Small and medium metal shops buy laser welding cells ready to run, through firms that assemble the cell. Those firms need a six-axis robotic arm with a hollow wrist, and a fibre laser cabinet to go with it. The arm must carry a welding head along seams all day, amid spatter and grinding dust. The cabinet must roll to its place through a workshop doorway.

The cell provides the robot controller, the floor plate, the welding head and that head's outside hose and fibre pack. The floor plate takes four M16 bolts on a 260 mm square and has two 12 mm pins, at (102, 135) and (-102, -135) from its centre. The head fits a 62 h6 spigot, eight M4 threads on a 56 mm circle and a 4 mm pin.

The maker is a machine builder. Hard metal dies do not pay at this number, and it has no machine that grinds gear-tooth flanks.

| Need | Target or limit |
|---|---|
| Systems a year | 300 |
| Reach to wrist centre | 1440 mm |
| Payload | 12 kg |
| Payload moment, wrist bend / tool turn | 20 / 9 N m |
| Emergency stop | 360 N at tool face |
| Turn at base / tool | ±150° / ±180° |
| Speed, first three / wrist axes | 200 / 400 °/s |
| Return to a taught point | 0.1 mm |
| Clear way through forearm and wrist | 45 mm |
| Arm sealing | IP54 |
| Cabinet, without mains lead | 800 wide, 1350 deep, 1200 mm high |
| Mass, arm and cabinet | 370 kg |
| Laser power | 1.5 kW |
| Fibre | 10 m, no bend under 200 mm radius |
| Supply | 230 V, 32 A |
| Shielding gas | argon, 2 bar, 8 mm hose |
| Torch hung on cabinet | 100 N |
| Stops | category 3; every button stops arm and laser; teaching with the cell door open, laser dead |

## Design

**What the shoulder has to hold**

I start with the reach. I put the shoulder 155 mm in front of the waist axis, make the lower arm 614 mm long, and set the forearm 200 mm above the elbow and 640 mm out. Stretched, that gives 155 + 614 + √(200² + 640²) = 1439.5 mm.

The payload alone asks 12 × 9.81 × 1.38 = 163 N m of the shoulder, counted at the tool face. With the arm's own weight I estimate 540 N m. An ordinary cycloidal reducer with a 159 mm flange bears about 412 N m, so it is out. A high-torque unit with the same flange bears 565 N m, rated at 15 rpm. A 2 kW motor gives 6.37 × 119 × 0.8 = 606 N m through it, so the reducer sets the limit. The margin is thin, which is why everything beyond the shoulder has to be light.

The waist lifts nothing; it only accelerates. Stretched and loaded, the arm has roughly 70 kg m², so a peak of 960 N m brings it to 260 °/s in about a third of a second. The elbow holds about 200 N m by my estimate, and its reducer bears 245. Both use 1 kW motors at 126 to 1, which turn at 5460 rpm at 260 °/s. The motors may run at 6000.

The lower arm stands to one side, so that it can swing past the turret. An open channel would be the easy casting, but it twists. A closed box of about 65 × 66 mm at mid-wall, with 11 mm walls, has a torsion constant of 4A²t/s = 3.1 × 10⁶ mm⁴. Slit open, the same metal has st³/3 = 0.12 × 10⁶. I therefore close the inner side as a box and leave the outer side as a channel for the conduits. Sixteen M6 screws on a 147 mm circle join the hub to its reducer. At the peak of 1029 N m each must hold 1029 / 0.0735 / 16 = 875 N by friction, which needs about 6 kN of clamping at a friction of 0.15. Hardened washers keep the heads from sinking into the aluminium.

**A wrist with a hole through it**

Motors on the bend axis itself would be simple. But a 105 mm motor outside a reducer seated 72 mm from the middle reaches 177 mm, and the forearm could no longer get into a corner. Motors behind the elbow would need shafts inside one another round the hose way. I lay two 150 W motors across the forearm's bridge instead and drive forward with toothed belts, one under each side cover. The forearm is then 200 mm wide.

Roll goes through a 36 to 74 spur pair and a large-bore 30 to 1 strain wave reducer, with a 50 mm way through its middle. Bend takes a strain wave reducer of 80 to 1. Tool turn takes a belt, a spur pair and a 3 to 60 hypoid set round the hollow flange.

| Axis | Needed, N m | Rated / peak, N m | Speed, °/s |
|---|---|---|---|
| Roll | about 24, with forearm and wrist | 43 / 92 | 470 |
| Bend | about 22, with the wrist's weight | 25 / 44 | 470 |
| Tool turn | 9 | 14 / 25 | 700 |

The bend reducer alone locates the wrist along its axis. The bearing on the far side slides against a wave spring, so heat and tolerances cannot jam the fork.

**Fourteen lines past turning joints**

An outside harness would snag when the waist turns, so the waist reducer is hollow and fourteen lines rise through a tube of 44 mm bore. Below it they lie in a loop round the base's floor. With at least 0.6 m free, 170° of turn twists them 170 / 0.6 = 283° a metre, and I buy cable made for 360. At the roll axis, flat cables wind five turns round a spool, with room for 195° each way; the axis uses 150.

**How the pieces are made**

At 300 a year patterns pay and dies do not, so the large shapes are sand castings with 2.5 mm of stock on most machined faces. The base is cast iron, since its weight does no harm. Turret, lower arm, elbow housing, forearm, wrist body and the cast covers are A356. Flat gear covers are milled from 6061 plate. Tubes, flange and axle are turned from C45. The spur gears are 16MnCr5, hobbed, case-hardened and ground only on their seats. Brackets and cabinet are laser-cut or punched sheet. Motors, reducers, the hypoid set, bearings, belts and seals are bought.

**A cabinet that fits the doorway**

Source and chiller are bought 19 inch units with fronts 482.6 mm wide. Side by side they take 965 mm, too much for 800. Stacked, they fit a 660 mm shell: the 44 kg chiller below, the source on a shelf above it, and the switchgear on a tray over both. The tray is wired on the bench and slides in through the door.

Of the source's 4500 W, 1500 leave as light. With the chiller's 2000 W, 5 kW of heat remains. The chiller's 1100 m³/h carries that out through a duct at the rear, 14 K warmer. The fibre leaves the roof on a 215 mm radius and lies in four cradles at 207 to 245 mm. A gas valve on the tray sits between two 8 mm unions.

Two safety relays drop two contactors in series. The first watches every stop button and also stops the arm. The second watches the cell door; the controller may override its guard signal for the arm alone, so teaching goes on while the source is dead.

**Putting it together and keeping it going**

The base stands on an open stand, because the turret's nine M10 screws go in from below. Shoulder reducer, lower arm and motor follow, then the elbow as a bench-built unit, the forearm, and the shimmed wrist. Belts, harness and covers come last. The encoders' back-up cell sits on its own hatch, and a new cell is plugged in before the old one comes off. A service cover opens the backs of chiller and source.

**Against the brief**

- Volume: met; no casting needs a metal die.
- Reach: 1439.5 mm, which is 1440 to the nearest millimetre.
- Payload: to be tested. At full stretch I estimate 540 N m, or about 550 with the load's centre as far out as its 20 N m allows, against 565. That margin is 3 %, the rating needs the supplier's confirmation, and it holds for 15 rpm, while the shoulder turns at up to 38. Work at full stretch and full speed will shorten the reducer's life. I must work out by how much before release; too short a life asks for a larger reducer.
- Payload moments: met, 25 and 14 N m rated.
- Emergency stop: met only as a steady load. 360 N at the tool face puts 36 N m on the bend axis, against a peak of 44, and with the arm's own weight about 875 on the shoulder, against 1029. A real stop at 3 g is missed: the shoulder must slow the arm's own mass too, about 1300 N m by my estimate, and a full 20 N m load would put 60 on the bend axis. The controller must therefore hold stops under 2 g, where the bend axis meets its 44; the cell's builder has yet to agree. The castings are to be tested.
- Turn: met, ±170° and ±210°.
- Speed: met, 230 °/s at the slowest main axis and 470 in the wrist.
- Return to a point: to be tested. Unground flanks and the hypoid set's backlash are the risk, and I expect the loaded arm to sway at about 13 Hz. The waist pair's drawn play of 0.16 mm at 66 mm radius, through 31.5 to 1, alone moves the wrist 0.11 mm between approaches from opposite sides; it must be meshed closer.
- Clear way: met, 50 mm.
- IP54: to be tested, once the cover seams have gaskets or sealant; the model has none yet.
- Cabinet: met, 714 × 1208 × 1065 mm over hook, stop button, rear fittings and cradles.
- Mass: to be weighed; I estimate 300 to 330 kg.
- Laser: met, 1.5 kW.
- Fibre: 10 m come with the source; 215 mm at the roof and at least 207 in the coil; the free run between them is to be checked when the fibre is laid.
- Supply: 6600 / 230 = 28.7 A, which fits 32 only with a power factor above 0.9; the suppliers of source and chiller must confirm that.
- Gas: the unions fit; flow is to be tested.
- Hung torch: met. 100 N acting 20.5 mm beside two M5 screws 26 mm apart adds 79 N to each; with its 50 N share that is 93 N, or 7 MPa in the screw. The hook's flange bends at about 42 MPa, of 355.
- Stops: the circuits are laid out for category 3; validation is to be done.
- Fits: met, with 18 mm holes on the 260 mm square, 12 H7 holes at the pins' places, and the head's 62 h6, M4 and 4 H7 as asked.

Two more weak spots are mine. The roll gears run at 13.7 m/s with unground flanks and may be loud; if so, ground ones must be bought. The pod cover may hold a trace of shrinkage, so I will have its first castings sectioned.

design.py (build123d, millimetres) builds the pieces and their assembly, and ends with product, the parts list, where each made piece names the folder of its shop programs. Its other words: bodies: what moves as one, the first standing still; joins: how the copies of a body hold; joints: a tree, each at 0 in the pose drawn; couples: gears, screws, belts and cables; cables: drawn only; order: each copy with the way it comes from, and how far; show: about six seconds of the product at work; stands: false if it is held, hung or bolted down; mounted: what a wall, door or bench holds; part_of: the larger machine; yearly: how many are made in a year; spec: the ratings, loads, sizes and flows of such a product; drives: what moves each axis; tools: tool points with their payload. Part 1 of 6:

FILE: design.py
"""Six-axis hollow-wrist welding robot, 1440 mm reach and 12 kg payload, with its fibre laser cabinet."""

import functools
import math
from collections import defaultdict, namedtuple

from build123d import *


# Every link has x forward, y to the robot's left and z up, as it stands upright with a level forearm.
# Outlines and hole patterns are (x, y) along Z, (x, z) along Y and (y, z) along X.


def polar(diameter, angles, centre=(0, 0)):
    """Points on a circle: a count of them evenly spaced, or one at each angle."""
    angles = [360 * (k + 0.5) / angles for k in range(angles)] if isinstance(angles, int) else angles
    return [(centre[0] + diameter / 2 * math.cos(math.radians(a)), centre[1] + diameter / 2 * math.sin(math.radians(a))) for a in angles]


def grid(us, vs):
    return [(u, v) for u in us for v in vs]


def shifted(points, by):
    return [(u + by[0], v + by[1]) for u, v in points]


# ---- Skeleton
SHOULDER_OUT, SHOULDER_UP = 155, 450
LOWER_ARM, ELBOW_UP, FOREARM, NOSE = 614, 200, 640, 100
SHOULDER_AT, ROLL_AT, BEND_AT = (SHOULDER_OUT, SHOULDER_UP), (0, ELBOW_UP), (FOREARM, 0)
SHOULDER_POSE, ELBOW_POSE, BEND_POSE = -46, 16, 90  # forward and down count positive
WAIST_RANGE, SHOULDER_RANGE, ELBOW_RANGE = (-170, 170), (-90, 155), (-150, 85)
ROLL_RANGE, BEND_RANGE, TWIST_RANGE = (-150, 150), (-90, 135), (-210, 210)
HOSE_BORE = 50  # clear way through forearm and wrist
SERVICE_HOSE = 8  # outside diameter of the gas and water hoses, and the size of their push-in unions

# ---- Shop
STOCK = 2.5  # on cast faces that are machined
DRAFT, TALL_DRAFT = 2, 1  # degrees, on what is drawn from the sand or from a core box
PRINT = 25  # how far a core reaches into the mould
GRIND = 0.15  # on faces that are ground
LEAD_IN = 0.5
PRESS, BEARING_FIT, SMALL_FIT = 0.08, 0.02, 0.01  # interference of press fits, of bearing seats, and of small, thin or crossed roller ones
DOWEL_OVER, DOWEL_PLAY = 0.01, 0.02  # over its size: an m6 dowel, and its hole in the piece that comes off
DIAMOND_UNDER, DIAMOND_LAND = 0.02, 0.2  # a diamond pin's head is so much under its size, and bears on two lands of this share of it, as in DIN 6321 C
SHIM = 0.5  # shims are picked from a set round this thickness
GAUGE, GAUGE_DEEP = 4, 5  # a reamed hole on each side of a joint: a two-pin gauge drops into the pair at the axis's zero
BACKLASH = 0.08
PLAY, WAIST_PLAY = 0.04, 0.14  # a pilot is this much under its seat; those of axis 1 are too large to bore
THIN, SHEET, PLATE, THICK = 1.52, 2.28, 3.04, 4.76  # stock gauges
PITCH = {3: 0.5, 4: 0.7, 5: 0.8, 6: 1, 8: 1.25, 10: 1.5, 12: 1.75, 16: 2, 20: 2.5}
CLEAR = {3: 3.4, 4: 4.5, 5: 5.5, 6: 6.6, 8: 9, 10: 11, 12: 13.5, 16: 18}
TAP_DRILL = {3: 2.5, 4: 3.3, 5: 4.2, 6: 5, 8: 6.8, 10: 8.5, 12: 10.2, 16: 14, 20: 17.5}
HEAD = {3: 5.5, 4: 7, 5: 8.5, 6: 10, 8: 13, 10: 16, 12: 18, 16: 24}  # ISO 4762
CLINCH = {3: (4.2, 6.3, 1.5), 4: (5.4, 7.9, 2), 5: (6.4, 8.7, 2), 6: (8.7, 11, 4)}  # self-clinching nuts: hole, body, height
WASHERS = {6: (6.4, 12, 1.6), 8: (8.4, 16, 1.6), 10: (10.5, 20, 2)}  # ISO 7089, 300 HV, under the reducer bolts that bear on aluminium

# ---- AC servo motors with brake and absolute encoder
Servo = namedtuple("Servo", "square pilot circle screw flange length shaft reach key grams")
LARGE = Servo(130, 110, 145, 8, 12, 165, 22, 45, 6, 8200)  # 2 kW, shoulder
MEDIUM = Servo(86, 80, 100, 6, 10, 125, 16, 35, 5, 4000)  # 1 kW, waist and elbow: flange with an 80 spigot on a 100 bolt circle
SMALL = Servo(60, 50, 70, 5, 6, 95, 14, 30, 5, 1500)  # 400 W, roll
TINY = Servo(40, 30, 46, 4, 6, 105, 8, 14, 0, 650)  # 150 W, bend and twist
PILOT_HIGH, SHAFT_STEP, KEY_LONG, KEYWAY = 3, 4, 16, {5: 2.3, 6: 2.8}

# ---- Base
FOOT, FOOT_HIGH, ANCHOR_SQUARE = 300, 18, 260
DRUM, DRUM_HIGH, BASE_WALL = 296, 136, 9
BOX_BACK, BOX_FRONT, NECK = -240, -172, 200
COLLAR, COLLAR_TOP = 256, 158
SCALLOP, SCALLOP_HIGH = 86, 92  # spanner room at the front anchors
BASE_OPENING, BOTTOM_COVER, BOTTOM_SINK = 216, 250, 7
WINDOW_WIDE, WINDOW_HIGH, WINDOW_MID = 240, 84, 68  # behind the connector plate
ANCHORS = grid((-ANCHOR_SQUARE / 2, ANCHOR_SQUARE / 2), (-ANCHOR_SQUARE / 2, ANCHOR_SQUARE / 2))
BOTTOM_SCREWS = polar(230, 4)
FOOT_DOWELS = [(102, 135), (-102, -135)]  # 12 H7, for the pins of the cell's floor plate
# From the cable tube the harness lies in a loop round the base's floor, up to a clip on the bottom cover. Its lines are free for 0.6 to 0.8 m, so the waist
# twists them by 290 degrees a metre at most; the cable is made for 360. Length along the loop, angle, radius and height of its middle
TWIST_LOOP = [(0, -180, 0, 90), (15, -178, 2, 75), (30, -175, 7, 61), (45, -170, 16, 49), (60, -163, 27, 39), (90, -148, 54, 29), (120, -133, 80, 30), (150, -118, 99, 33),
              (180, -102, 109, 36), (240, -71, 112, 37), (340, -20, 112, 36), (440, 31, 111, 35), (510, 69, 100, 34), (570, 106, 84, 31), (615, 137, 80, 30)]
BUNDLE, CLIP_ARM, CLIP_STRIP = 44, 8, 1.2
BUNDLE_CLIP, = polar(2 * (TWIST_LOOP[-1][2] - BUNDLE / 2 - CLIP_ARM), [TWIST_LOOP[-1][1]])
PLATE_SCREWS = grid((-130, 24, 130), (WINDOW_MID - 51, WINDOW_MID + 51))  # the middle pair stands between the sockets
WAIST_BUFFER = (-170, 0)
# Steel stop pins in urethane: diameter, height, stud, its length
BUFFERS = {"Waist buffer": (28, 24, 20, 26), **dict.fromkeys(("Shoulder buffer", "Elbow buffer"), (30, 28, 20, 34))}

# ---- Axis 1: hollow cycloidal reducer, size 50C
WAIST_SEAT, WAIST_OUT, WAIST_UNDER = 125, 165, 95  # heights of its flange seat, output face and underside
WAIST_FLANGE, WAIST_FLANGE_HIGH, WAIST_PILOT, WAIST_CARRIER = 222, 22, 182, 176
WAIST_SLEEVE, WAIST_BORE, WAIST_SLEEVE_TOP = 78, 56, 174
WAIST_RATIO, WAIST_TEETH, MODULE = 31.5, (88, 22), 1.5
WAIST_GEAR_Z, GEAR_ROOM_TOP = (171, 187), 190
PINION_FLOOR = WAIST_OUT + 4  # under it the turret's gasket face runs unbroken round the carrier
MOTOR_1_ANGLE, MOTOR_1_SEAT = 130, 213
MOTOR_1, = polar(MODULE * sum(WAIST_TEETH), [MOTOR_1_ANGLE])
WAIST_CASE_BOLTS = polar(202, 8)
WAIST_OUT_BOLTS = polar(160, [MOTOR_1_ANGLE + group + a for group in (60, 180, 300) for a in (-14, 0, 14)])
WAIST_GEAR_SCREWS = polar(67, 6)
WAIST_CASE_DOWEL, WAIST_OUT_DOWEL, WAIST_GAUGE = polar(202, [0]), polar(160, [MOTOR_1_ANGLE + 120]), polar(276, [108])
# New grease goes in at the base's left side, between two O-rings into the foot of the reducer, and drives the old up past the cranks to the outlet on the turret
WAIST_INLET, WAIST_INLET_Y, GREASE_WAY, WAIST_O_RINGS = (0, 113), DRUM / 2 - 3, 6, (106, 120)
CRANK_WAYS, CRANK_WAY = polar(110, [MOTOR_1_ANGLE + a for a in (0, 120, 240)]), 12
CABLE_TUBE, CABLE_TUBE_BORE, CABLE_TUBE_END = 50, 44, 81
TUBE_GUARD_Z, HARNESS_CLAMP_Z = (CABLE_TUBE_END - 5, WAIST_UNDER - 1), (168, 188)
GUARD_STRETCH = 0.7  # a side: the elastic guard is stretched over the tube's end, and keeps its grip when warm or damp
# Each line's diameter and its lane in the tube: power (0) and encoder (1) of motors 1 to 6; then the feeder's gas hose and its lead
LANES = {(0, 1): (7, -8, 3), (1, 1): (5, -16, 1), (0, 2): (8, 14, 2), (1, 2): (6, 11, 11),
         **{(k, n): (6 - 2 * k + (n == 3), (n - 4.5) * 7, -5 - 7 * k) for k in (0, 1) for n in (3, 4, 5, 6)}, (0, "feeder"): (SERVICE_HOSE, -8, 13), (1, "feeder"): (9, 2, 9)}

# ---- Turret
TURRET_DISC, TURRET_UNDER, TURRET_FLOOR, LUG_UNDER = 326, 161, 201, DRUM_HIGH + 6
RING, RING_Y = 184, (-66, -14)
DECK_RADIUS, DECK_Z, SIDE_Y = 228, (186, 256), -188
# z, back, front, right, left: the flare from the disc up to the shoulder ring
FLARE_ROWS = [(188, -161, 161, -161, 161), (225, -152, 168, -140, 152), (265, -112, 178, -104, 126), (305, -30, 190, -78, 66), (345, 50, 204, -64, -18)]
TURRET_WALL, TURRET_PARTING, WELL_Y = 16, 192, -46
# z, back, left: a closed box under motor 2 stays the shoulder ring against the disc
BUTTRESS_ROWS, BUTTRESS_SLOPE, BUTTRESS_WALL = [(195, 34, 124), (290, 44, 96), (378, 70, 54)], 0.62, 13
UPRIGHT_FOOT, UPRIGHT_LEAN = 158, 0.35  # the box's front at the disc, and how it leans forward
BUTTRESS_WINDOW = (14, 62, 262)  # its core's print, and its drain: right, left, top
DECK_SCREWS = [(-182, 123), (-221, -6), (-157, -175), (-110, -175), (-137, -60), (-137, 123)]
DECK_CLIP, DECK_GLAND = (-158, -22), (-194, 30)
SIDE_SCREWS = [(-131, 197), (-131, 245), (-14, 196), (29, 197), (7, 277)]
SIDE_SADDLE = (-62, 221)
WAIST_OUTLET = (-50, -20)  # grease, out of the gear room's roof
HARNESS_OUT = (-160, 234)  # where the harness leaves the side box
FEED_OUT = (-25, 222)  # where the feeder's lines leave the deck
MOTOR_1_LEAD = (-82, -158)  # where the leads of motor 1 leave the side box
LASHING_HOLES, LASHING_Y = [(190, 342), (152, 338)], RING_Y[0] - 1.5  # M10, for the bracket by which the arm is lifted and shipped
STOP_LUG, DISC_BOSS = (134, 176, 26), (96, 200)  # the lug's inner and outer radius and its width
SHOULDER_INLET = (-25, SHOULDER_UP)  # grease, from behind into the motor's side of the reducer
TURRET_DRAINS = [(12, 138), (-95, 112), (-180, -20), MOTOR_1_LEAD]
SHOULDER_BUFFER, = polar(224, [243], SHOULDER_AT)

# ---- Axes 2 and 3: cycloidal reducers, a high-torque one of 565 N m and a size 25N; lengths count from the carrier's face
Cycloid = namedtuple("Cycloid", "flange pilot carrier length flange_from flange_to case_circle case_screw out_circle out_screw sleeve stem ratio")
SHOULDER_GEAR = Cycloid(159, 136, 118, 58, 24, 44, 147, 6, 88, 10, 38, 47, 119)
ELBOW_GEAR = Cycloid(133, 113, 94, 56, 12, 28, 123, 5, 70, 8, 30, 23, 126)
SHOULDER_FACE, ELBOW_FACE = -45, -64  # y of the carriers' faces
CASE_SCREWS, CARRIER_SCREWS = 16, 9
REDUCER_DOWELS = {SHOULDER_GEAR: (6, 8), ELBOW_GEAR: (5, 6)}  # in the case's and in the carrier's bolt circle

# ---- Lower arm
HUB, HUB_Y, HUB_CAP, HUB_CAP_Y = 172, (-115, -72), 104, -130
TOP_HUB, TOP_HUB_Y, TOP_BOLT_Y, BOLT_RECESS = 136, (-128, -60), -84, 96
# z, back, front, right, left; then the crown and the rear wall's slope of the box that closes the inner side and carries side bending and torsion.
# The box is as deep as the turret, the feeder and motor 4 allow when they swing past
ARM_ROWS = [(25, -76, 76, -114, -82, -73, 0.2), (55, -82, 66, -126, -81, -73, 0.2), (85, -88, 52, -133, -78, -71, 0.2), (120, -91, 29, -142, -83, -71, 0.2),
            (150, -92, 14, -150, -90, -64, 0.2), (220, -94, 6, -162, -100, -45, 0.2), (320, -95, 4, -166, -104, -53, 0.45), (410, -92, 3, -163, -102, -56, 0.85),
            (480, -84, 11, -152, -95, -61, 0.4), (545, -68, 37, -137, -80, -63, 0.2), (606, -60, 60, -126, -76, -63, 0.2)]
ARM_PARTING, ARM_FLANGE, CHANNEL_FLOOR, FLOOR_BOW, CHANNEL_Z = -110, 17, -130, 0.15, (104, 556)
CHANNEL_RIBS, RIB_THICK, RIB_HIGH = (184, 512), 12, 12
BOX_Z, BELLY_SLOPE, ARM_WALL = (165, 540), 0.66, 11
ARM_RELIEF, ARM_RELIEF_AT, ARM_RELIEF_Y = 82, (-95, 378), -94  # in the box's rear wall: room for motor 4 with the elbow hard on its stop
ARM_DRAINS, CORE_WINDOW = [(-54, 205), (-50, 310), (-42, 475)], 24
ARM_PAD = (7.5, 252, 336)  # a raised flat on the front flange: its face, from, to
DOG_Y, ARM_THREADS = ARM_PARTING - 2, [(26, 84), (58, 93)]  # spare M6 holes by the hub and in the stop dog
BRACKET_Y, BRACKET_SCREWS = -170, [(-20, 272), (-20, 316), (-86, 256)]
ARM_SADDLE, SHOULDER_PLUG = (-72, 304), (0, -30)
HARNESS, FEED_HOSE, DECK_HOSE, SADDLE_SPAN = 33, 28, 14, 52  # the conduits
SIDE_SADDLE_SCREWS, ARM_SADDLE_SCREWS = polar(SADDLE_SPAN, (90, 270), SIDE_SADDLE), polar(SADDLE_SPAN, (0, 180), ARM_SADDLE)

# Slit rubber bushes line the holes where cables leave a casting: bore, hole, length, squeeze a side
BUSHES = {"Harness bush": (HARNESS, HARNESS + 6, 14, 0.7), "Feeder line bush": (20, FEED_HOSE, 12, 0.7), "Motor lead bush": (DECK_HOSE, DECK_HOSE + 6, 8, 0.4)}

# ---- Elbow housing
ELBOW_HUB, ELBOW_Y, MOTOR_3_SEAT, ELBOW_WALL = 156, (-55, 26), 13, 8
BARREL_X, BARREL = (64, 240), 132
POD_SEAM, POD_FACE = -135, -190
POD_CENTRE, POD_RADIUS = (140, 203), 82
POD_RIB_ANGLES, POD_REAR_SCREWS = (-100, -65, -20, 35, 90), [(73, 272), (72, 196)]
POD_SCREWS = polar(2 * POD_RADIUS - 16, POD_RIB_ANGLES, POD_CENTRE) + POD_REAR_SCREWS
POD_BOSS = 12  # round each screw in the pod's rear wall
# On the pod's round side each screw stands in a half-round rib that widens down the wall, so that it freezes from the seam toward its root;
# a pad on the pod's floor feeds the lower roots
POD_RIB, POD_FLOOR_PAD = 15, 6
MOTOR_3_LEAD, MOTOR_4_LEAD = (96, 56), (-108, 165)  # cable holes
SPOUT_AT, SPOUT_Y, SPOUT_TILT, SPOUT = (88, 126), -164, 30, 50
ELBOW_PLUGS = [(90, 22), (126, 48)]  # they close the core vents of the neck
# The lower arm's front and rear flanks each meet a stop pin beside its top hub; the studs sit in a boss inside the neck
ELBOW_BUFFERS, BUFFER_SEAT, BUFFER_BOSS, BUFFER_BOSS_Y = polar(172, (34, 59.5)), ELBOW_Y[0] + 1, 40, -22
ELBOW_OUTLET = (0, 0)  # grease, from the motor's side of the reducer out below
POD_CLIP, POD_CLIP_Y, POD_COUPLER = (160, 238), -84, (20, 50)  # the coupler of the wrist motors' leads
FEEDER_BOLTS, FEEDER_Z, FEEDER_FEET = [(-64, 62), (-38, 84)], 138, grid((-178, -62), (-36, 2))

# ---- Axis 4: spur pair and large-bore strain wave reducer; x from the elbow
ROLL_TEETH, ROLL_RATIO = (74, 36), 30
MOTOR_4_ANGLE = 138
MOTOR_4, = polar(MODULE * sum(ROLL_TEETH), [MOTOR_4_ANGLE], ROLL_AT)
REAR_COVER = 12
ROLL_GEAR_X, ROLL_IN, ROLL_SEAT, ROLL_OUT = (72, 85), 82, 98, 152
ROLL_FLANGE, ROLL_PILOT, ROLL_OUTPUT, ROLL_INPUT, ROLL_BORE = 113, 92, 80, 72, 55
ROLL_CASE_SCREWS, ROLL_GEAR_SCREWS = polar(103, 12), polar(63.5, 6)
ROLL_BOLTS = polar(68, [side + a for side in (0, 180) for a in (-30, 0, 30)])
ROLL_BEARING, ROLL_BEARING_X, ROLL_SEAL_X = (80, 100, 10), 215, 228
SPOOL_END, SPOOL_DRUM, SPIRAL_X, SPIRAL_ROOM = 246, 86, 184, 130
GUIDE_TUBE, GUIDE_TUBE_X = 54, (50, 180)
# Each wrist motor has two flat cables, power and encoder. They lie one over the other in a slot through spool and forearm root, which their plugs pass too.
FLAT_CABLE, BAND_WIDE, BAND_PITCH = 2, (12, 8), 3.2
LEAD_CIRCLE, LEAD_ANGLES, LEAD_WAY = 64.4, (111, 69), (20, 11)
WRIST_LEADS, LEAD_INLET = polar(LEAD_CIRCLE, LEAD_ANGLES), (44, 161, 211)  # the inlet in the spool's drum: width, from, to
SLEEVE_LONG, SLEEVE_SQUEEZE, BAND_PLAY = 30, 0.2, 0.2  # pressed into its slot, the sleeve closes on the bands and anchors the spiral's inner end
ROLL_DOWEL = polar(68, [270])
REAR_SCREWS = polar(132, (-140, -80, -20, 40), ROLL_AT) + polar(91, (48, 138, 228), MOTOR_4)
REAR_DOWELS = polar(132, [-50], ROLL_AT) + polar(91, [93], MOTOR_4)
REAR_SEAL, ROLL_PLUGS = (54, 68, 7), polar(94, (70, 250), ROLL_AT)

# ---- Forearm; x from the elbow, z from axis 4
ROOT_X, ROOT_SEAT = 242, 264
ROOT_BOSS, ROOT_BOSS_Z = (254, 0), -67  # under the root, with an M6 thread for a hose guide
LEAD_ROOM, LEAD_WAY_END = (48, 250, 22), ROOT_SEAT - 3  # cored from the motor bay back over the slots: width, rear end, height
CHEEK_IN, CHEEK_FLOOR, CHEEK_OUT, COVER_OUT, UNIT_SEAT = 66, 74, 90, 100, 72
COVER_PARTING = COVER_OUT - 4  # the covers' moulds part at the inside of their wall
TUNNEL, TUNNEL_ROOF, BRIDGE_END, RIM = 100, 26, 448, 7
# x, z, radius of the circles that the cheek's outline wraps; a negative radius is a hollow curve
CHEEK = [(302, 24, 38), (468, -317, -300), (FOREARM - 3, 6, 56), (440, -310, 400), (288, 72, 21)]
COVER_SCREWS = [(277, 79), (340, 85), (440, 83), (515, 75), (600, 61), (678, 31), (670.5, -30.5), (585, -29), (515, -14), (442, -10), (354, -8)]
CHEEK_HOLES, CHEEK_HOLE = [(286, 12), (440, 12), (570, 2)], 6.6  # they hold it on the mill and are then plugged
MOTOR_BAY = (290, 434, 32, 80)
MOTOR_PLATE, PLATE_SLOTS = (50, 72), [(-14, -43), (14, -43)]  # from the motor's axis

# ---- Axes 5 and 6: HTD 3M belts, strain wave reducer, spur pair and hypoid set
BELT_PITCH, BELT_WIDE, BELT_Y, MOTOR_Z = 3, 9, 88, 56
Belt = namedtuple("Belt", "teeth motor driven")  # teeth of the belt and of its pulleys
BEND_BELT, TWIST_BELT = Belt(230, 24, 22), Belt(196, 20, 30)
BEND_RATIO, BEND_FLANGE, BEND_PILOT, BEND_OUTPUT, BEND_OUT_Y = 80, 78, 62, 48, -39
BEND_CASE_SCREWS, BEND_OUT_SCREWS, BEND_DOWEL = polar(71, 8), polar(27, range(0, 360, 60)), polar(39, [90])
STUB, STUB_FLANGE, STUB_SCREWS = 44, 66, polar(55, 6)
PIVOT_BEARING, SHAFT_BEARING, PINION_BEARING = (40, 52, 7), (10, 19, 5), (10, 26, 8)
TWIST_TEETH, TWIST_MODULE, TWIST_GEAR_Y, HYPOID_RATIO = (36, 54), 1, (45, 52), 20
HYPOID_AT = (36, 27)
HYPOID_STARTS, HYPOID_LEAD, HYPOID_HEAD, HYPOID_RADII = 3, 10.5, (19, 31), (4.75, 6, 7)  # the pinion's left-hand threads: root, pitch and tip radius
RING_TIPS, RING_ROOTS, RING_INSIDE, RING_OUTSIDE, RING_HUB = 41, 43.25, 66, 77, 66
RING_GAP = [(32.5, 6.45, 4.55, 1.75), (35.5, 8.47, 4.55, 1.55), (39, 11.47, 4.8, 1.55)]  # radius; degrees to a gap's middle, and across it at tip and root

# ---- Wrist; x from axis 5
WRIST_SIDE, WRIST_HIGH, WRIST_X, EAR, EAR_IN, RIGHT_EAR_IN = 64, 62, (21, 72), 92, 34, 28
GEAR_COVER_Y, GEAR_FLOOR, EAR_SEAT, CAP = 53, 44, -30, 40
GEAR_COVER_SCREWS, GEAR_COVER_DOWELS = [(-33, 12), (-18, -31), (34, -30), (57, -17), (-3, 37)], [(-37, -12), (52, -32)]
WRIST_RIBS = [(-48, -34, -61)]  # from, to, and how far out
WRIST_POCKET, WRIST_PLUG = 13, (45.5, -8)  # grease goes in and out in the nose's two pockets
TWIST_BEARING, TWIST_BEARING_X, RING_SEAT, RING_ROOM, RING_ROOM_X, SEAL_ROOM = (60, 90, 13), 62, 56, 80, 36, 70
RETAINER, RETAINER_END, RETAINER_SCREWS = 106, 83, polar(98, range(0, 360, 60))
FLANGE, FLANGE_X, SPIGOT, SEAL_LAND = 88, (84, 94), 62, 70
TOOL_THREADS, TOOL_PIN = polar(56, 8), polar(56, [90])  # tool face: 62 h6 spigot, 8 x M4 on 56, pin 4 H7

# ---- Laser cabinet: x from its left side, y back from its front
CABINET_AT, CABINET_TURN = (700, 300), 51  # on its own feet; in a working cell it is rolled out of the arm's reach
CABINET_WIDE, CABINET_DEEP, CABINET_HIGH, CABINET_UNDER = 660, 1150, 960, 84
HOOD_SEAM, HOOD_RADIUS, LIP = 815, 20, 20
DOOR_X, DOOR_Z, DOOR_GAP, DOOR_DEEP, DOOR_PIVOT = (43, 617), (127, 818), 3, 20, (58, 11)
DOOR_LIFT = 1.3  # the upper hinge block stands so much higher than the opening: end play for the door once both are coated
DOOR_PAD, DOOR_PAD_SHUT = 6, 4  # foam on the strike, free and squeezed
WINDOW, WINDOW_RADIUS, GLASS = (324, 495), 35, 3
TAPE_WIDE, TAPE_THICK, TAPE_INSET = 12, 1.1, 2  # elastic foam tape bonds the pane to the door, and lets it grow in the warmth
LATCH_AT = (575, 471)
LOUVRE, LOUVRE_FIRST, LOUVRE_PITCH, LOUVRE_COUNT = (58, 13, 6), (123, 159), (114, 22.25), (4, 25)
FASCIA, FASCIA_AT, CONTROL_PITCH, CONTROL_HOLE, CONTROL_DEEP = (236, 81), (506, 890), 54, 22.3, 40
CONTROLS = [(FASCIA_AT[0] + (k - 1.5) * CONTROL_PITCH, FASCIA_AT[1]) for k in range(4)]
FASCIA_SCREWS = [(FASCIA_AT[0] + u, FASCIA_AT[1] + v) for u, v in ((0, 33), (0, -33), (-110, 0), (110, 0))]
CRADLE_RADII, CRADLE_HIGH, FIBRE = (170, 280), 105, 19
CRADLE_WIDE, CRADLE_THICK, CRADLE_RADIUS, CRADLE_TIP = 25.4, 5, 7, 8  # flat bar
FIBRE_END, FIBRE_BEND = (600, 130), 215  # the fibre bears no radius under 200
COIL_RADII, COIL_LAYERS = (207, 245), 3  # its 10 m lie in the cradles in layers of two turns
FIBRE_OUT, FIBRE_SLOT = (480, 1018), (30, 90)  # in the roof
FEET = grid((28, CABINET_WIDE - 28), (28, CABINET_DEEP - 28))
CASTORS, CASTOR_BOLTS = grid((66, CABINET_WIDE - 66), (150, CABINET_DEEP - 150)), grid((-23, 23), (-23, 23))
# 19 inch rack to IEC 60297: the screws lie in the first hole of the second unit and the last hole of the fourth
RACK_FRONT, RACK_BODY, RACK_OPENING, RACK_HOLES, RACK_UNIT, RACK_SCREW_Z = 482.6, 440, 450, 465, 44.45, (50.8, 171.45)
CHILLER_Y, CHILLER, SOURCE_Y, SOURCE = 230, (700, 7 * RACK_UNIT), 480, (400, 5 * RACK_UNIT)  # fronts; depth and height
PORT_Z = (275, 105)  # of the hoses and leads on the backs of chiller and source
PLINTH_TOP, DUCT_HIGH, SHELF_HIGH = DOOR_Z[0] + 1, 240, 365  # the chiller slides in level over the sill
TRAY_X, TRAY_Y, TRAY_Z, RAIL_EDGE = (80, 580), (60, 560), 696, 105  # the tray is wired on the bench and slides in through the door
VENT, VENT_X, VENT_PITCH = (90, 8), (130, 235, 340, 445), 12  # the chiller's air comes in by floor and louvres, and leaves by the rear panel
FAN_AT, FAN, MAINS_IN, SIGNAL_PORT = (330, 760), 120, (60, 160), (100, 800)  # on the rear panel; the fan blows in, over the tray
SAFETY_PORT = (150, 800)
# A cover without fittings opens the backs of chiller and source: their hoses and leads are made and undone with the rear panel in place
SERVICE_OPENING, SERVICE_AT, SERVICE_LAP = (440, 280), (310, 535), 20
SERVICE_SCREWS = shifted(grid(*[[k * (size + SERVICE_LAP) / 2 for k in steps] for size, steps in zip(SERVICE_OPENING, ((-1, 0, 1), (-1, 1)))]), SERVICE_AT)
GAS_PORTS, WATER_PORTS = grid((575, 612), [800]), grid((575, 612), [440])  # gas in and out; the welding head's water out and back
MAINS_PLUG, MAINS_PLUG_AT = 68, (380, CABINET_DEEP + 110)  # it lies behind the cabinet
REAR_INSET, REAR_SCREW_Z = 15, (150, 460, 770)
PANEL_SCREWS = grid((REAR_INSET, CABINET_WIDE - REAR_INSET), REAR_SCREW_Z)
BATTERY_BOARD, INTERLOCK_BOARD, BOARD_THICK, STANDOFF, STANDOFF_HOLE = (56, 30), (110, 70), 1.6, 10, 4.2
BATTERY_PLUGS, INTERLOCK_PLUGS = [(-22, 0), (-13, 0), (22, 0)], [(22 * (k - 1.5), y) for y in (27, -27) for k in range(4)] + [(47, 0)]


# ======== Outlines: closed lists of (start, middle of the arc or None, end)

def wrap(circles, inset=0):
    """The outline drawn anticlockwise round circles (u, v, radius); a negative radius is a hollow curve."""
    circles = [(complex(u, v), r - inset if r <= 0 else max(r - inset, 1.5)) for u, v, r in circles]
    normals = []
    for (a, ra), (b, rb) in zip(circles, circles[1:] + circles[:1]):
        sine = (ra - rb) / abs(b - a)
        normals.append((b - a) / abs(b - a) * complex(sine, -math.sqrt(1 - sine * sine)))
    path = []
    for k, (c, r) in enumerate(circles):
        into, out, (d, rd) = normals[k - 1], normals[k], circles[(k + 1) % len(circles)]
        turn = math.atan2((out / into).imag, (out / into).real)
        turn = turn % math.tau if r > 0 else -(-turn % math.tau)
        if r:
            path.append((c + r * into, c + r * into * complex(math.cos(turn / 2), math.sin(turn / 2)), c + r * out))
        path.append((c + r * out, None, d + rd * out))
    return path


def rounded(corners):
    """The outline through corners (u, v) or (u, v, radius)."""
    points, ends = [complex(*c[:2]) for c in corners], []
    for k, (p, corner) in enumerate(zip(points, corners)):
        a, b = [(q - p) / abs(q - p) for q in (points[k - 1], points[(k + 1) % len(points)])]
        r, half = corner[2] if len(corner) > 2 else 0, math.acos(max(-1, (a / b).real)) / 2
        ends.append((p + a * r / math.tan(half), p + (a + b) / abs(a + b) * r * (1 / math.sin(half) - 1), p + b * r / math.tan(half)) if r else (p, None, p))
    return [piece for e, f in zip(ends, ends[1:] + ends[:1]) for piece in ([e] if e[1] is not None else []) + [(e[2], None, f[0])]]


def oblong(u0, u1, v0, v1, r=0):
    return rounded([(u0, v0, r), (u1, v0, r), (u1, v1, r), (u0, v1, r)])


def centred(wide, high, r=0, at=(0, 0)):
    return oblong(at[0] - wide / 2, at[0] + wide / 2, at[1] - high / 2, at[1] + high / 2, r)


def square(size, r, at, turn):
    return rounded([(*p, r) for p in polar(size * math.sqrt(2), [turn + 45 + 90 * k for k in range(4)], at)])


def disc(d, at=(0, 0)):
    return [(complex(*at) + d / 2, complex(*at) - d / 2, complex(*at) + d / 2)]


def slot(a, b, wide):
    return wrap([(*a, wide / 2), (*b, wide / 2)])


def between(rows, count):
    """Evenly spaced rows on smooth curves that pass through the given ones and never overshoot them."""
    rates = [[(v - u) / (b[0] - a[0]) for u, v in zip(a, b)] for a, b in zip(rows, rows[1:])]
    slopes = [rates[0], *([2 * p * q / (p + q) if p * q > 0 else 0 for p, q in zip(a, b)] for a, b in zip(rates, rates[1:])), rates[-1]]

    def row(s):
        k = max([0] + [i for i, r in enumerate(rows[:-1]) if r[0] <= s])
        h = rows[k + 1][0] - rows[k][0]
        t = (s - rows[k][0]) / h
        return [(1 + 2 * t) * (1 - t) ** 2 * a + t * (1 - t) ** 2 * h * p + t * t * (3 - 2 * t) * b + t * t * (t - 1) * h * q
                for a, b, p, q in zip(rows[k], rows[k + 1], slopes[k], slopes[k + 1])]

    return [row(s) for s in (count if isinstance(count, list) else [rows[0][0] + (rows[-1][0] - rows[0][0]) * i / (count - 1) for i in range(count)])]


# ======== Features, added to the part being built

ADD, CUT = Mode.ADD, Mode.SUBTRACT


def spot(axis, level, u=0, v=0):
    return Vector({"X": (level, u, v), "Y": (u, level, v), "Z": (u, v, level)}[axis[-1]])


def way(side):
    return spot(side, -1 if side[0] == "-" else 1)


def facing(side, level, u=0, v=0, turn=0):
    """The place whose z axis looks along a side."""
    return Plane(spot(side, level, u, v), x_dir=spot(side, 0, 1, 0), z_dir=way(side)).location * Location((0, 0, 0), (0, 0, turn))


def wire(axis, level, outline):
    at = lambda p: spot(axis, level, p.real, p.imag)
    if len(outline) == 1:
        start, far, _ = outline[0]
        return Wire([Edge.make_circle(abs(start - far) / 2, Plane(at((start + far) / 2), x_dir=spot(axis, 0, 1, 1), z_dir=way(axis)))])
    return Wire([Edge.make_line(at(a), at(b)) if m is None else Edge.make_three_point_arc(at(a), at(m), at(b)) for a, m, b in outline if abs(a - b) > 1e-6])


def prism(axis, outline, a, b, edge=0, holes=(), draft=0):
    """A sketch extruded from a to b, and narrowing that way by its draft; edge: the radius on both rims, or one for each."""
    face, along = Face(wire(axis, a, outline), [wire(axis, a, h) for h in holes]), spot(axis, b - a)
    solid = Solid.extrude_taper(face if face.normal_at().dot(along) > 0 else -face, along, draft) if draft else Solid.extrude(face, along)
    for level, r in zip((a, b), edge if isinstance(edge, tuple) else (edge, edge)):
        if r:
            solid = solid.fillet(r, [e for e in solid.edges() if all(abs((e @ t).dot(spot(axis, 1)) - level) < 1e-4 for t in (0, 0.5, 1))])
    return solid


def drawn(axis, outline, level, a, b, edge=0, draft=TALL_DRAFT):
    """A sketch that narrows both ways, to a and to b, from the level at which its mould or core box parts."""
    first, second = [prism(axis, outline, level, end, (0, r), draft=draft) for end, r in zip((a, b), edge if isinstance(edge, tuple) else (edge, edge))]
    return first.fuse(second)


def lean(depth, draft=DRAFT):
    return abs(depth) * math.tan(math.radians(draft))


def lofted(axis, sections):
    """Through sections (level, outline)."""
    return Solid.make_loft([wire(axis, level, outline) for level, outline in sections])


def pad(axis, outline, a, b, edge=0, holes=(), mode=ADD, draft=0):
    add(prism(axis, outline, a, b, edge, holes, draft), mode=mode)


def pads(axis, d, points, a, b, edge=0, mode=ADD, draft=0):
    add([prism(axis, disc(d, p), a, b, edge, draft=draft) for p in points], mode=mode)


def flow(axis, sections, mode=ADD, spare=()):
    """A loft through sections (level, outline), less the solids to spare."""
    solid = lofted(axis, sections)
    add(solid.cut(*spare) if spare else solid, mode=mode)


def round_solid(profile, place=Location()):
    """A profile of (radius, z) corners revolved about the z axis of a place."""
    return Solid.revolve(Face(wire("Y", 0, rounded(profile))), 360, Axis.Z).moved(place)


def spin(profile, place=Location(), mode=ADD):
    add(round_solid(profile, place), mode=mode)


def stepped(outside, inside=(), edge=LEAD_IN, nose=None):
    """A turned profile from steps (diameter, from, to) in rising order, with every outer corner chamfered; nose: depth and length of a cone at the low end."""
    corners = [(d / 2, z) for d, a, b in outside for z in (a, b)]
    corners += [(d / 2, z) for d, a, b in inside[::-1] for z in (b, a)] or [(0, outside[-1][2]), (0, outside[0][1])]
    points, profile = [complex(*c) for c in corners], []
    cone = [points[0] - nose[0], points[0] + 1j * nose[1]] if nose else []
    points = cone + points[bool(cone):]
    for k, p in enumerate(points):
        a, b = points[k - 1] - p, points[(k + 1) % len(points)] - p
        c = min(edge, abs(a) * 0.4, abs(b) * 0.4)
        profile += [p + a / abs(a) * c, p + b / abs(b) * c] if edge and p.real and k >= len(cone) and (a / b).imag > 0 else [p]
    return [(p.real, p.imag) for p in profile]


def cut_teeth(module, teeth, z0, z1):
    """Involute spur teeth of 20 degrees in a blank, one of them on the x axis."""
    pitch = module * teeth / 2
    base, root, tip = pitch * math.cos(math.radians(20)), pitch - 1.25 * module, pitch + 1.1 * module
    roll = lambda r: math.tan(math.acos(min(1, base / r))) - math.acos(min(1, base / r))
    half = lambda r: (math.pi * module / 2 - BACKLASH) / (2 * pitch) + roll(pitch) - roll(r)
    at = lambda r, k, side: r * complex(math.cos(a := math.tau * k / teeth + side * half(r)), math.sin(a))
    outline = [piece for k in range(teeth) for piece in ((at(root, k, -1), at(pitch, k, -1), at(tip, k, -1)), (at(tip, k, -1), None, at(tip, k, 1)),
                                                         (at(tip, k, 1), at(pitch, k, 1), at(root, k, 1)), (at(root, k, 1), None, at(root, k + 1, -1)))]
    pad("Z", disc(2 * tip + 4), z0, z1, holes=[outline], mode=CUT)


def over_teeth(module, teeth):
    return module * (teeth + 2)


def cut_keyway(shaft, key, z0, z1):
    pad("Z", oblong(0, shaft / 2 + KEYWAY[key], -key / 2, key / 2), z0, z1, mode=CUT)


# A sheet piece is a panel with its holes; a flap hangs on the edge start-end, to its left, and folds up for a positive angle.
Panel = namedtuple("Panel", "outline holes flaps", defaults=((), ()))
Flap = namedtuple("Flap", "start end angle radius panel")
Sheet = namedtuple("Sheet", "thickness place panel drilled", defaults=((),))


def flap(start, end, angle, radius, long, holes=(), flaps=(), corner=0):
    wide = math.dist(start, end)
    return Flap(start, end, angle, radius, Panel(rounded([(0, 0), (wide, 0), (wide, long, corner), (0, long, corner)]), holes, flaps))


def flap_root(f):
    return Location((*f.start, 0), (0, 0, math.degrees(math.atan2(f.end[1] - f.start[1], f.end[0] - f.start[0]))))


def panels(panel, t, place):
    solids = [prism("Z", panel.outline, 0, t, holes=panel.holes).moved(place)]
    for f in panel.flaps:
        root, centre = place * flap_root(f), t + f.radius if f.angle > 0 else -f.radius
        section = Face(wire("Y", 0, oblong(0, math.dist(f.start, f.end), 0, t)))
        solids.append(Solid.revolve(section, abs(f.angle), Axis((0, 0, centre), (f.angle, 0, 0))).moved(root))
        solids += panels(f.panel, t, root * Location((0, 0, centre), (f.angle, 0, 0)) * Location((0, 0, -centre)))
    return solids


def fold(sheet):
    add(panels(sheet.panel, sheet.thickness, sheet.place))
    machine(sheet.drilled)


def holes(d, points):
    return [disc(d, p) for p in points]


def nut_holes(d, points):
    return holes(CLINCH[d][0], points)


# ======== Machined features; side is where the tool comes from, top and floor are levels along that axis

Flat = namedtuple("Flat", "name side level outline")  # faced; all that stands over it within the outline goes
Pocket = namedtuple("Pocket", "name side top floor outline")
Seat = namedtuple("Seat", "name side top floor d at cored fit", defaults=((0, 0), 0, False))  # a bore, opened from the diameter cored
Undercut = namedtuple("Undercut", "name side top floor outline through")  # a back face, reached through a bore on the axis
Drilled = namedtuple("Drilled", "name side top floor d points")
Sunk = namedtuple("Sunk", "name side top floor d points")  # counterbores and spot faces
Reamed = namedtuple("Reamed", "name side top floor d points")
Tapped = namedtuple("Tapped", "name side top floor d points")
FLAT_CLEARS, TAP_RUN_OUT, REAM_RUN_OUT, DRILL_TIP = 8, 2, 1, math.tan(math.radians(20))


def machine(features):
    """Cuts the features, one after another, from the part being built."""
    for f in features:
        up = -1 if f.side[0] == "-" else 1
        if isinstance(f, Flat):
            pad(f.side, f.outline, f.level, f.level + up * FLAT_CLEARS, mode=CUT)
            continue
        deep, over = abs(f.top - f.floor), STOCK + 1
        if isinstance(f, Pocket):
            pad(f.side, f.outline, f.floor, f.top + up * over, mode=CUT)
        elif isinstance(f, Undercut):
            pad(f.side, f.outline, f.top, f.floor, mode=CUT)
        elif isinstance(f, Seat):
            r, c = f.d / 2, LEAD_IN * f.fit
            spin([(0, -deep), (r, -deep), *([(r, -c), (r + c, 0), (r + c, over)] if c else [(r, over)]), (0, over)], facing(f.side, f.top, *f.at), CUT)
        else:
            r = f.d / 2
            if isinstance(f, Tapped):
                core, end = TAP_DRILL[f.d] / 2, deep + TAP_RUN_OUT * PITCH[f.d]
                bottom = [(0, -end - core * DRILL_TIP), (core, -end), (core, -deep), (r, -deep)]
            elif isinstance(f, Reamed):
                bottom = [(0, -deep - REAM_RUN_OUT - r * DRILL_TIP), (r, -deep - REAM_RUN_OUT)]
            else:
                bottom = [(0, -deep - r * DRILL_TIP * (not isinstance(f, Sunk))), (r, -deep)]
            add([round_solid([*bottom, (r, over), (0, over)], facing(f.side, f.top, *p)) for p in f.points], mode=CUT)


def cored(body, cores):
    """A casting: the body that its pattern moulds, less its cores."""
    with BuildPart() as casting:
        add(body)
        for core in cores.values():
            add(core, mode=CUT)
    return casting.part


def motor_screws(servo, at=(0, 0), turn=0):
    return polar(servo.circle, [turn + 45 + 90 * k for k in range(4)], at)


def belt_span(belt):
    """Distance between a belt's pulleys."""
    r1, r2 = [n * BELT_PITCH / math.tau for n in belt[1:]]
    free = belt.teeth * BELT_PITCH - math.pi * (r1 + r2)
    return (free + math.sqrt(free ** 2 - 8 * (r2 - r1) ** 2)) / 4


def reducer_dowel(g, carrier, at=(0, 0)):
    """Diameter and place of the dowel of a cycloidal reducer's case or carrier."""
    return REDUCER_DOWELS[g][carrier], polar((g.case_circle, g.out_circle)[carrier], [0], at)


def lead_ways(side, top, floor):
    """The slots of the wrist motors' leads, which lie along their circle."""
    long, wide = LEAD_WAY
    return [Pocket("lead way", side, top, floor, slot(*polar(long - wide, (angle - 90, angle + 90), at), wide)) for angle, at in zip(LEAD_ANGLES, WRIST_LEADS)]


def slipping(d, points):
    return d + DOWEL_PLAY, points


MOTOR_5, MOTOR_6 = [(FOREARM - math.sqrt(belt_span(n) ** 2 - MOTOR_Z ** 2), MOTOR_Z) for n in (BEND_BELT, TWIST_BELT)]


# ======== Base

def base_plan(inset, back):
    """Drum, neck and connector box as one outline."""
    drum, neck, box, front = DRUM / 2 - inset, NECK / 2 - inset, FOOT / 2 - 1 - inset, BOX_FRONT - inset
    side = [(back + 6, box - 6, 6), (front - 6, box - 6, 6), (front + 10, neck + 10, -10), (-math.sqrt((drum + 14.05) ** 2 - (neck + 14.5) ** 2), neck + 14.5, -14)]
    return wrap([(u, -v, r) for u, v, r in side] + [(0, 0, drum)] + side[::-1])


@functools.cache
def base_casting():
    with BuildPart() as base:
        pad("Z", base_plan(0, BOX_BACK - 2 * STOCK), -STOCK, DRUM_HIGH, (0, 4), draft=TALL_DRAFT)
        blend = round_solid([(0, FOOT_HIGH - 2), (DRUM / 2 + 16, FOOT_HIGH - 2), (DRUM / 2 + 0.6, FOOT_HIGH + 0.6, 10),
                             (DRUM / 2 - 2, FOOT_HIGH + 16), (0, FOOT_HIGH + 16)])
        add(blend & prism("Z", centred(FOOT - 7, FOOT - 7), 0, DRUM_HIGH, draft=DRAFT))
        pads("Z", SCALLOP, ANCHORS[2:], 0, SCALLOP_HIGH, (0, 12), CUT)
        pad("Z", oblong(BOX_FRONT - 20, FOOT / 2, -FOOT / 2, FOOT / 2, 10), -STOCK, FOOT_HIGH, (0, 3), draft=TALL_DRAFT)
        pad("Z", disc(COLLAR), DRUM_HIGH - 5, COLLAR_TOP, (0, 3), draft=DRAFT)
        pads("Z", 32, ANCHORS, FOOT_HIGH - 4, FOOT_HIGH + 1, draft=DRAFT)
        pads("Z", 26, FOOT_DOWELS, FOOT_HIGH - 4, FOOT_HIGH + 3, (0, 1.5), draft=DRAFT)
        room = prism("Z", base_plan(BASE_WALL, BOX_BACK + 14), FOOT_HIGH - 2, WAIST_SEAT - 22, 4, draft=TALL_DRAFT)
        add(room.cut(*[prism("Z", disc(SCALLOP + 2 * BASE_WALL, p), 0, DRUM_HIGH) for p in ANCHORS[2:]]), mode=CUT)
        pad("X", centred(WINDOW_WIDE, WINDOW_HIGH, 12, (0, WINDOW_MID)), BOX_BACK - 5, BOX_FRONT - BASE_WALL - 3, mode=CUT)
        pad("Z", disc(BASE_OPENING), -5, FOOT_HIGH, mode=CUT)
        pad("Z", disc(WAIST_PILOT - 2 * STOCK), WAIST_UNDER, COLLAR_TOP, mode=CUT)
        pad("Z", disc(WAIST_FLANGE + 2), WAIST_SEAT + STOCK, COLLAR_TOP + 1, mode=CUT)
    return base.part

BASE_FEATURES = [
    Flat("foot", "-Z", 0, oblong(-320, 230, -230, 230)),
    Seat("bottom cover recess", "-Z", 0, BOTTOM_SINK, BOTTOM_COVER + 2, cored=BASE_OPENING),
    Tapped("bottom cover threads", "-Z", BOTTOM_SINK, FOOT_HIGH + 1, 5, BOTTOM_SCREWS),
    Drilled("anchor holes", "-Z", 0, FOOT_HIGH + 3, CLEAR[16], ANCHORS),
    Reamed("floor dowel holes", "-Z", 0, FOOT_HIGH + 3, 12, FOOT_DOWELS),
    Seat("reducer face", "+Z", COLLAR_TOP, WAIST_SEAT, WAIST_FLANGE + 6, cored=WAIST_PILOT - 2 * STOCK),
    Seat("reducer pilot", "+Z", WAIST_SEAT, WAIST_SEAT - 24, WAIST_PILOT, cored=WAIST_PILOT - 2 * STOCK, fit=True),
    Tapped("reducer threads", "+Z", WAIST_SEAT, WAIST_SEAT - 25, 10, WAIST_CASE_BOLTS),
    Reamed("reducer dowel hole", "+Z", WAIST_SEAT, WAIST_SEAT - 12, 8, WAIST_CASE_DOWEL),
    Reamed("zero pin hole", "+Z", DRUM_HIGH, DRUM_HIGH - 10, 6, WAIST_GAUGE),
    Sunk("buffer seat", "+Z", DRUM_HIGH, DRUM_HIGH - 1, 30, [WAIST_BUFFER]),
    Tapped("buffer thread", "+Z", DRUM_HIGH - 1, DRUM_HIGH - 40, 20, [WAIST_BUFFER]),
    Flat("connector face", "-X", BOX_BACK, oblong(-230, 230, -80, 220)),
    Tapped("connector plate threads", "-X", BOX_BACK, BOX_BACK + 10, 5, PLATE_SCREWS),
    Sunk("grease plug seat", "+Y", WAIST_INLET_Y + 1, WAIST_INLET_Y, 18, [WAIST_INLET]),
    Drilled("grease way", "+Y", WAIST_INLET_Y, WAIST_PILOT / 2 - 1, GREASE_WAY, [WAIST_INLET]),
    Tapped("grease inlet", "+Y", WAIST_INLET_Y, WAIST_INLET_Y - 12, 10, [WAIST_INLET]),
]


def make_base():
    with BuildPart() as base:
        add(base_casting())
        machine(BASE_FEATURES)
    return base.part


# ======== Turret

def deck_plan(inset):
    return rounded([(-100 - inset, SIDE_Y + 4 + inset, 8), (-128 - inset, -100, 60), (-128 - inset, 132 - inset, 10), (-188 + inset * 0.8, 132 - inset, 12),
                    (-DECK_RADIUS - 3 + inset, 48, 190), (-DECK_RADIUS - 3 + inset, -62, 190), (-162 + inset * 0.7, SIDE_Y + 4 + inset, 12)])


def side_plan(inset):
    low, high = DECK_Z[0] + 2 + inset, DECK_Z[1] - 2 - inset
    return rounded([(-140 + inset, low, 4), (42 - inset, low, 4), (39 - inset, 262 - inset / 3, 30 - inset),
                    (8, 292 - inset * 1.4, 16), (-38 + inset / 3, high, 20), (-138 + inset, high, 6)])


def flare(row, inset=0):
    z, back, front, right, left = row
    wide, long = left - right - 2 * inset, front - back - 2 * inset
    return z, oblong(back + inset, front - inset, right + inset, left - inset, min(wide, long) * (0.495 - (z - FLARE_ROWS[0][0]) / 1200))


def buttress(row, wall=0):
    z, back, left = row
    front, right, left = UPRIGHT_FOOT + UPRIGHT_LEAN * (z - BUTTRESS_ROWS[0][0]) - 1.3 * wall, WELL_Y - 4 + wall * (z - 160) / 600, left - wall
    return z, rounded([(back + wall, right, 5), (front - 4, right, 5), (front, RING_Y[1], 5), (front - BUTTRESS_SLOPE * (left - RING_Y[1]), left, 18 - wall),
                       (back + wall + lean(left - right), left, 18 - wall)])


def upright_outline():
    return wrap([(150, 206, 14), (*SHOULDER_AT, RING / 2), (-18, 404, -80), (-112, 244, 18), (-120, 206, 12)])


@functools.cache
def motor_well():
    """Open to the top and to the left, round motor 1."""
    return prism("Z", oblong(-137, 52, WELL_Y - 12, 260, 24), TURRET_FLOOR + 360, TURRET_FLOOR, (0, 5), draft=DRAFT)


@functools.cache
def turret_body():
    """It parts on a level through the disc."""
    x, z = SHOULDER_AT
    level, left, top = TURRET_PARTING, RING_Y[1] + STOCK, BUTTRESS_ROWS[-1][0]
    with BuildPart() as turret:
        add(drawn("Z", disc(TURRET_DISC), level, TURRET_UNDER, TURRET_FLOOR - 3, (3, 4)))
        add(lofted("Z", [flare(row) for row in between(FLARE_ROWS, 7)]) & prism("Y", oblong(-200, 260, 150, 400), -200, WELL_Y + 6))
        pad("Y", upright_outline(), left, RING_Y[0], (0, 5), draft=TALL_DRAFT)
        add(motor_well(), mode=CUT)
        pad("Z", disc(TURRET_DISC - 16), level, TURRET_FLOOR, (0, 2), draft=DRAFT)
        add(lofted("Z", [buttress(row) for row in BUTTRESS_ROWS]) & prism("Y", oblong(0, 260, 150, top), WELL_Y - 10, 140, draft=DRAFT))
        add(drawn("Z", deck_plan(-1), level, DECK_Z[0], DECK_Z[1] + STOCK, (5, 0)))
        add(prism("Y", side_plan(0), SIDE_Y - 6, SIDE_Y + 64) & drawn("Z", oblong(-150, 50, SIDE_Y - PRINT, SIDE_Y + 62), level, 180, 300))
        pad("Z", square(MEDIUM.square + 1, 12, MOTOR_1, MOTOR_1_ANGLE), level, MOTOR_1_SEAT + STOCK, draft=DRAFT)
        pad("Z", oblong(*STOP_LUG[:2], -STOP_LUG[2] / 2 - 0.5, STOP_LUG[2] / 2 + 0.5, 3), level, LUG_UNDER, (0, 2), draft=TALL_DRAFT)
        pad("Y", oblong(x - RING / 2 - 3, x - RING / 2 + 10, z - 11, z + 11, 2), left, SHOULDER_INLET[0] - 12, (0, 1))  # boss of the grease inlet
        pad("Y", disc(23, DISC_BOSS), -96, -136, (0, 2), draft=TALL_DRAFT)
        pads("Y", 24, LASHING_HOLES, RING_Y[0] + 4, LASHING_Y, (0, 1), draft=DRAFT)
        pad("Z", disc(134), TURRET_UNDER - 1, GEAR_ROOM_TOP - STOCK, mode=CUT, draft=DRAFT)
        for angle in (-150, -90):  # lightening pockets
            pad("Z", slot(*polar(256, (angle - 13, angle + 13)), 44), TURRET_UNDER - 1, TURRET_FLOOR - 16, (0, 5), mode=CUT, draft=DRAFT)
        pad("Y", disc(SHOULDER_GEAR.carrier - 2 * STOCK, SHOULDER_AT), RING_Y[0] - 1, SHOULDER_FACE - STOCK, mode=CUT, draft=DRAFT)
        pad("Y", disc(LARGE.pilot - 2 * STOCK, SHOULDER_AT), left + 1, SHOULDER_FACE + 15 + STOCK, mode=CUT, draft=DRAFT)
        pad("Y", disc(SHOULDER_GEAR.sleeve + 10, SHOULDER_AT), RING_Y[0], RING_Y[1], mode=CUT, draft=DRAFT)
    return turret.part


@functools.cache
def turret_cores():
    """Those of the hollows; their boxes part on their floors, and step up to the middle of the cable ways."""
    level, (right, left, top) = FEED_OUT[1], BUTTRESS_WINDOW
    deck = drawn("Z", deck_plan(16), level, DECK_Z[0] + 8, DECK_Z[1] + PRINT, (4, 0)).fuse(
        drawn("Z", oblong(-160, -120, -42, 4), level, TURRET_FLOOR + 8, DECK_Z[1] - 12, 8) & turret_body(),  # from the well into the deck
        prism("X", disc(BUSHES["Feeder line bush"][1], FEED_OUT), -DECK_RADIUS - 10, -DECK_RADIUS + 22) & turret_body())
    dome = lofted("Z", [flare(row, TURRET_WALL) for row in between(FLARE_ROWS, [TURRET_FLOOR + 1, 225, 250, 275, 295])])
    side_print = (prism("Y", side_plan(0), SIDE_Y - 2 * PRINT, SIDE_Y) & drawn("Z", oblong(-150, 50, SIDE_Y - PRINT - 6, 0), TURRET_PARTING, 180, 300)
                  & drawn("Z", oblong(-150, 50, SIDE_Y - 3 * PRINT, SIDE_Y - STOCK), level, 180, 300))
    side = side_print.fuse(
        prism("Y", side_plan(15), SIDE_Y - 6, SIDE_Y + 60) & prism("Z", oblong(-150, 50, SIDE_Y - PRINT, SIDE_Y + 52), TURRET_FLOOR, 300, draft=TALL_DRAFT),
        dome & prism("Z", oblong(-90, 150, SIDE_Y + 60, RING_Y[0] + 2), TURRET_FLOOR, 320, draft=DRAFT),
        prism("Z", oblong(-70, 9, SIDE_Y + 40, -40), TURRET_FLOOR + 1, 236, (0, 8), draft=DRAFT) & turret_body(),  # harness way from the well to the side box
        drawn("Z", oblong(-142, -108, SIDE_Y + 19, SIDE_Y + 51), level, DECK_Z[0] + 17, DECK_Z[1] - 17, 6),  # and on into the deck
        prism("X", disc(BUSHES["Harness bush"][1], HARNESS_OUT), 10, 50) & turret_body())
    rows = between(BUTTRESS_ROWS, [TURRET_FLOOR, BUTTRESS_ROWS[1][0], BUTTRESS_ROWS[2][0] - BUTTRESS_WALL - 3])
    box = lofted("Z", [buttress(row, BUTTRESS_WALL) for row in rows]).cut(prism("Z", oblong(0, 260, -100, RING_Y[1] + 6), 400, 322, (0, 6), draft=DRAFT)).fuse(
        prism("Z", oblong(30, 80, right, left, 6), TURRET_FLOOR, top, (0, 5), draft=DRAFT))
    return {"deck_core": deck, "side_core": side.cut(deck), "box_core": box}


@functools.cache
def turret_casting():
    return cored(turret_body(), turret_cores())


TURRET_FEATURES = [
    Seat("reducer pilot", "-Z", TURRET_UNDER, WAIST_OUT, WAIST_CARRIER, cored=134, fit=True),
    Seat("gear room", "-Z", WAIST_OUT, GEAR_ROOM_TOP, 140),
    Seat("cable tube seat", "-Z", GEAR_ROOM_TOP, TURRET_FLOOR + 1, CABLE_TUBE, fit=True),
    Tapped("reducer threads", "-Z", WAIST_OUT, WAIST_OUT + 24, 10, WAIST_OUT_BOLTS),
    Reamed("reducer dowel hole", "-Z", WAIST_OUT, WAIST_OUT + 12, 8, WAIST_OUT_DOWEL),
    Pocket("motor face", "+Z", MOTOR_1_SEAT + 1, MOTOR_1_SEAT, square(MEDIUM.square + 4, 12, MOTOR_1, MOTOR_1_ANGLE)),
    Seat("pinion room", "+Z", MOTOR_1_SEAT, PINION_FLOOR, 42, MOTOR_1),
    Seat("motor pilot", "+Z", MOTOR_1_SEAT, MOTOR_1_SEAT - 4, MEDIUM.pilot, MOTOR_1, 42, True),
    Tapped("motor threads", "+Z", MOTOR_1_SEAT, MOTOR_1_SEAT - 12, MEDIUM.screw, motor_screws(MEDIUM, MOTOR_1, MOTOR_1_ANGLE)),
    Sunk("grease plug seat", "+Z", TURRET_FLOOR, TURRET_FLOOR - 1, 18, [WAIST_OUTLET]),
    Tapped("grease outlet", "+Z", TURRET_FLOOR - 1, GEAR_ROOM_TOP - 3, 10, [WAIST_OUTLET]),
    Reamed("zero pin hole", "+Z", TURRET_FLOOR, TURRET_UNDER - 1, 6, WAIST_GAUGE),
    Pocket("deck face", "+Z", DECK_Z[1] + 1, DECK_Z[1], deck_plan(-3)),
    Tapped("deck threads", "+Z", DECK_Z[1], DECK_Z[1] - 10, 5, DECK_SCREWS),
    Flat("side face", "-Y", SIDE_Y, oblong(-220, 120, 110, 370)),
    Tapped("side plate threads", "-Y", SIDE_Y, SIDE_Y + 10, 5, SIDE_SCREWS + SIDE_SADDLE_SCREWS),
    Seat("reducer clearance", "-Y", RING_Y[0], SHOULDER_FACE - 3, SHOULDER_GEAR.pilot + 4, SHOULDER_AT, SHOULDER_GEAR.carrier - 2 * STOCK),
    Seat("carrier pilot", "-Y", SHOULDER_FACE - 3, SHOULDER_FACE, SHOULDER_GEAR.carrier, SHOULDER_AT, SHOULDER_GEAR.sleeve + 8, True),
    Drilled("carrier bolt holes", "-Y", SHOULDER_FACE, SHOULDER_FACE + 20, CLEAR[SHOULDER_GEAR.out_screw], polar(SHOULDER_GEAR.out_circle, CARRIER_SCREWS, SHOULDER_AT)),
    Reamed("carrier dowel hole", "-Y", SHOULDER_FACE, SHOULDER_FACE + 10, *reducer_dowel(SHOULDER_GEAR, True, SHOULDER_AT)),
    Pocket("motor face", "+Y", RING_Y[1] + 1, RING_Y[1], centred(LARGE.square + 6, LARGE.square + 6, 12, SHOULDER_AT)),
    Seat("motor pilot", "+Y", RING_Y[1], SHOULDER_FACE + 15, LARGE.pilot, SHOULDER_AT, SHOULDER_GEAR.sleeve + 8, True),
    Tapped("motor threads", "+Y", RING_Y[1], RING_Y[1] - 20, LARGE.screw, motor_screws(LARGE, SHOULDER_AT)),
]


TURRET_JIG = [
    Drilled("lead hole", "+Z", DECK_Z[1] - 2, DECK_Z[1] - 22, BUSHES["Motor lead bush"][1], [MOTOR_1_LEAD]),
    Drilled("drain holes", "+Z", TURRET_FLOOR + 4, TURRET_UNDER - 1, 8.5, TURRET_DRAINS),
]
SHOULDER_INLET_X = SHOULDER_OUT - RING / 2 - 3
TURRET_LAST = [
    Tapped("buffer thread", "-Y", RING_Y[0], RING_Y[0] + 46, 20, [SHOULDER_BUFFER]),
    Tapped("lashing threads", "-Y", LASHING_Y, LASHING_Y + 20, 10, LASHING_HOLES),
    Drilled("grease way", "-X", SHOULDER_INLET_X, SHOULDER_OUT - LARGE.pilot / 2 + 2, TAP_DRILL[10], [SHOULDER_INLET]),
    Tapped("grease inlet", "-X", SHOULDER_INLET_X, SHOULDER_INLET_X + 12, 10, [SHOULDER_INLET]),
    Tapped("boss thread", "-Y", -136, -124, 8, [DISC_BOSS]),
    Reamed("zero gauge hole", "+X", SHOULDER_OUT + RING / 2, SHOULDER_OUT + RING / 2 - GAUGE_DEEP, GAUGE, [(RING_Y[0] + 10, SHOULDER_UP)]),
]


def make_turret():
    with BuildPart() as turret:
        add(turret_casting())
        machine(TURRET_JIG + TURRET_FEATURES + TURRET_LAST)
    return turret.part


# ======== Lower arm; its origin lies on axis 2

def arm_rows(z0, z1, count):
    return between(ARM_ROWS, [z0 + (z1 - z0) * k / (count - 1) for k in range(count)])


def channel_floor(right):
    """It follows the arm's bow, less steeply than the flanges."""
    return CHANNEL_FLOOR + FLOOR_BOW * (right - min(row[3] for row in ARM_ROWS))


def arm_section(row):
    """Widest at the parting, from which the box's walls slope away."""
    z, back, front, right, left, crown, slope = row
    outer, inner, corner = lean(right - ARM_PARTING), lean(left - ARM_PARTING), min(9, (ARM_PARTING - right) * 0.7)
    return z, rounded([(back + outer, right, corner), (front - outer, right, corner), (front, ARM_PARTING), (front - inner, left, 9),
                       (front - inner - BELLY_SLOPE * (crown - left), crown, 6), (back + slope * (crown - ARM_PARTING), crown, 6), (back, ARM_PARTING)])


def channel_section(row):
    z, back, front, right, *_ = row
    floor, mouth = channel_floor(right), right - 12
    wider = lean(floor - mouth)
    return z, rounded([(back + ARM_FLANGE - wider, mouth), (front - ARM_FLANGE + wider, mouth), (front - ARM_FLANGE, floor, 8), (back + ARM_FLANGE, floor, 8)])


def box_section(row):
    z, back, front, right, left, crown, slope = row
    floor, roof, thick = channel_floor(right) + ARM_WALL, crown - ARM_WALL, ARM_WALL * math.hypot(1, slope)
    return z, rounded([(back + thick + slope * (floor - ARM_PARTING) / 2, floor, 5), (front - ARM_WALL, floor, 5), (front - ARM_WALL - 2, left - 2, 5),
                       (front - ARM_WALL - 2 - BELLY_SLOPE * (roof - left + 2), roof, 5), (back + thick + slope * (roof - ARM_PARTING), roof, 5)])


def arm_relief(wall=0):
    return prism("Y", disc(ARM_RELIEF + 2 * wall, ARM_RELIEF_AT), max(row[5] for row in ARM_ROWS), ARM_RELIEF_Y - wall, (0, 5 + wall), draft=DRAFT)
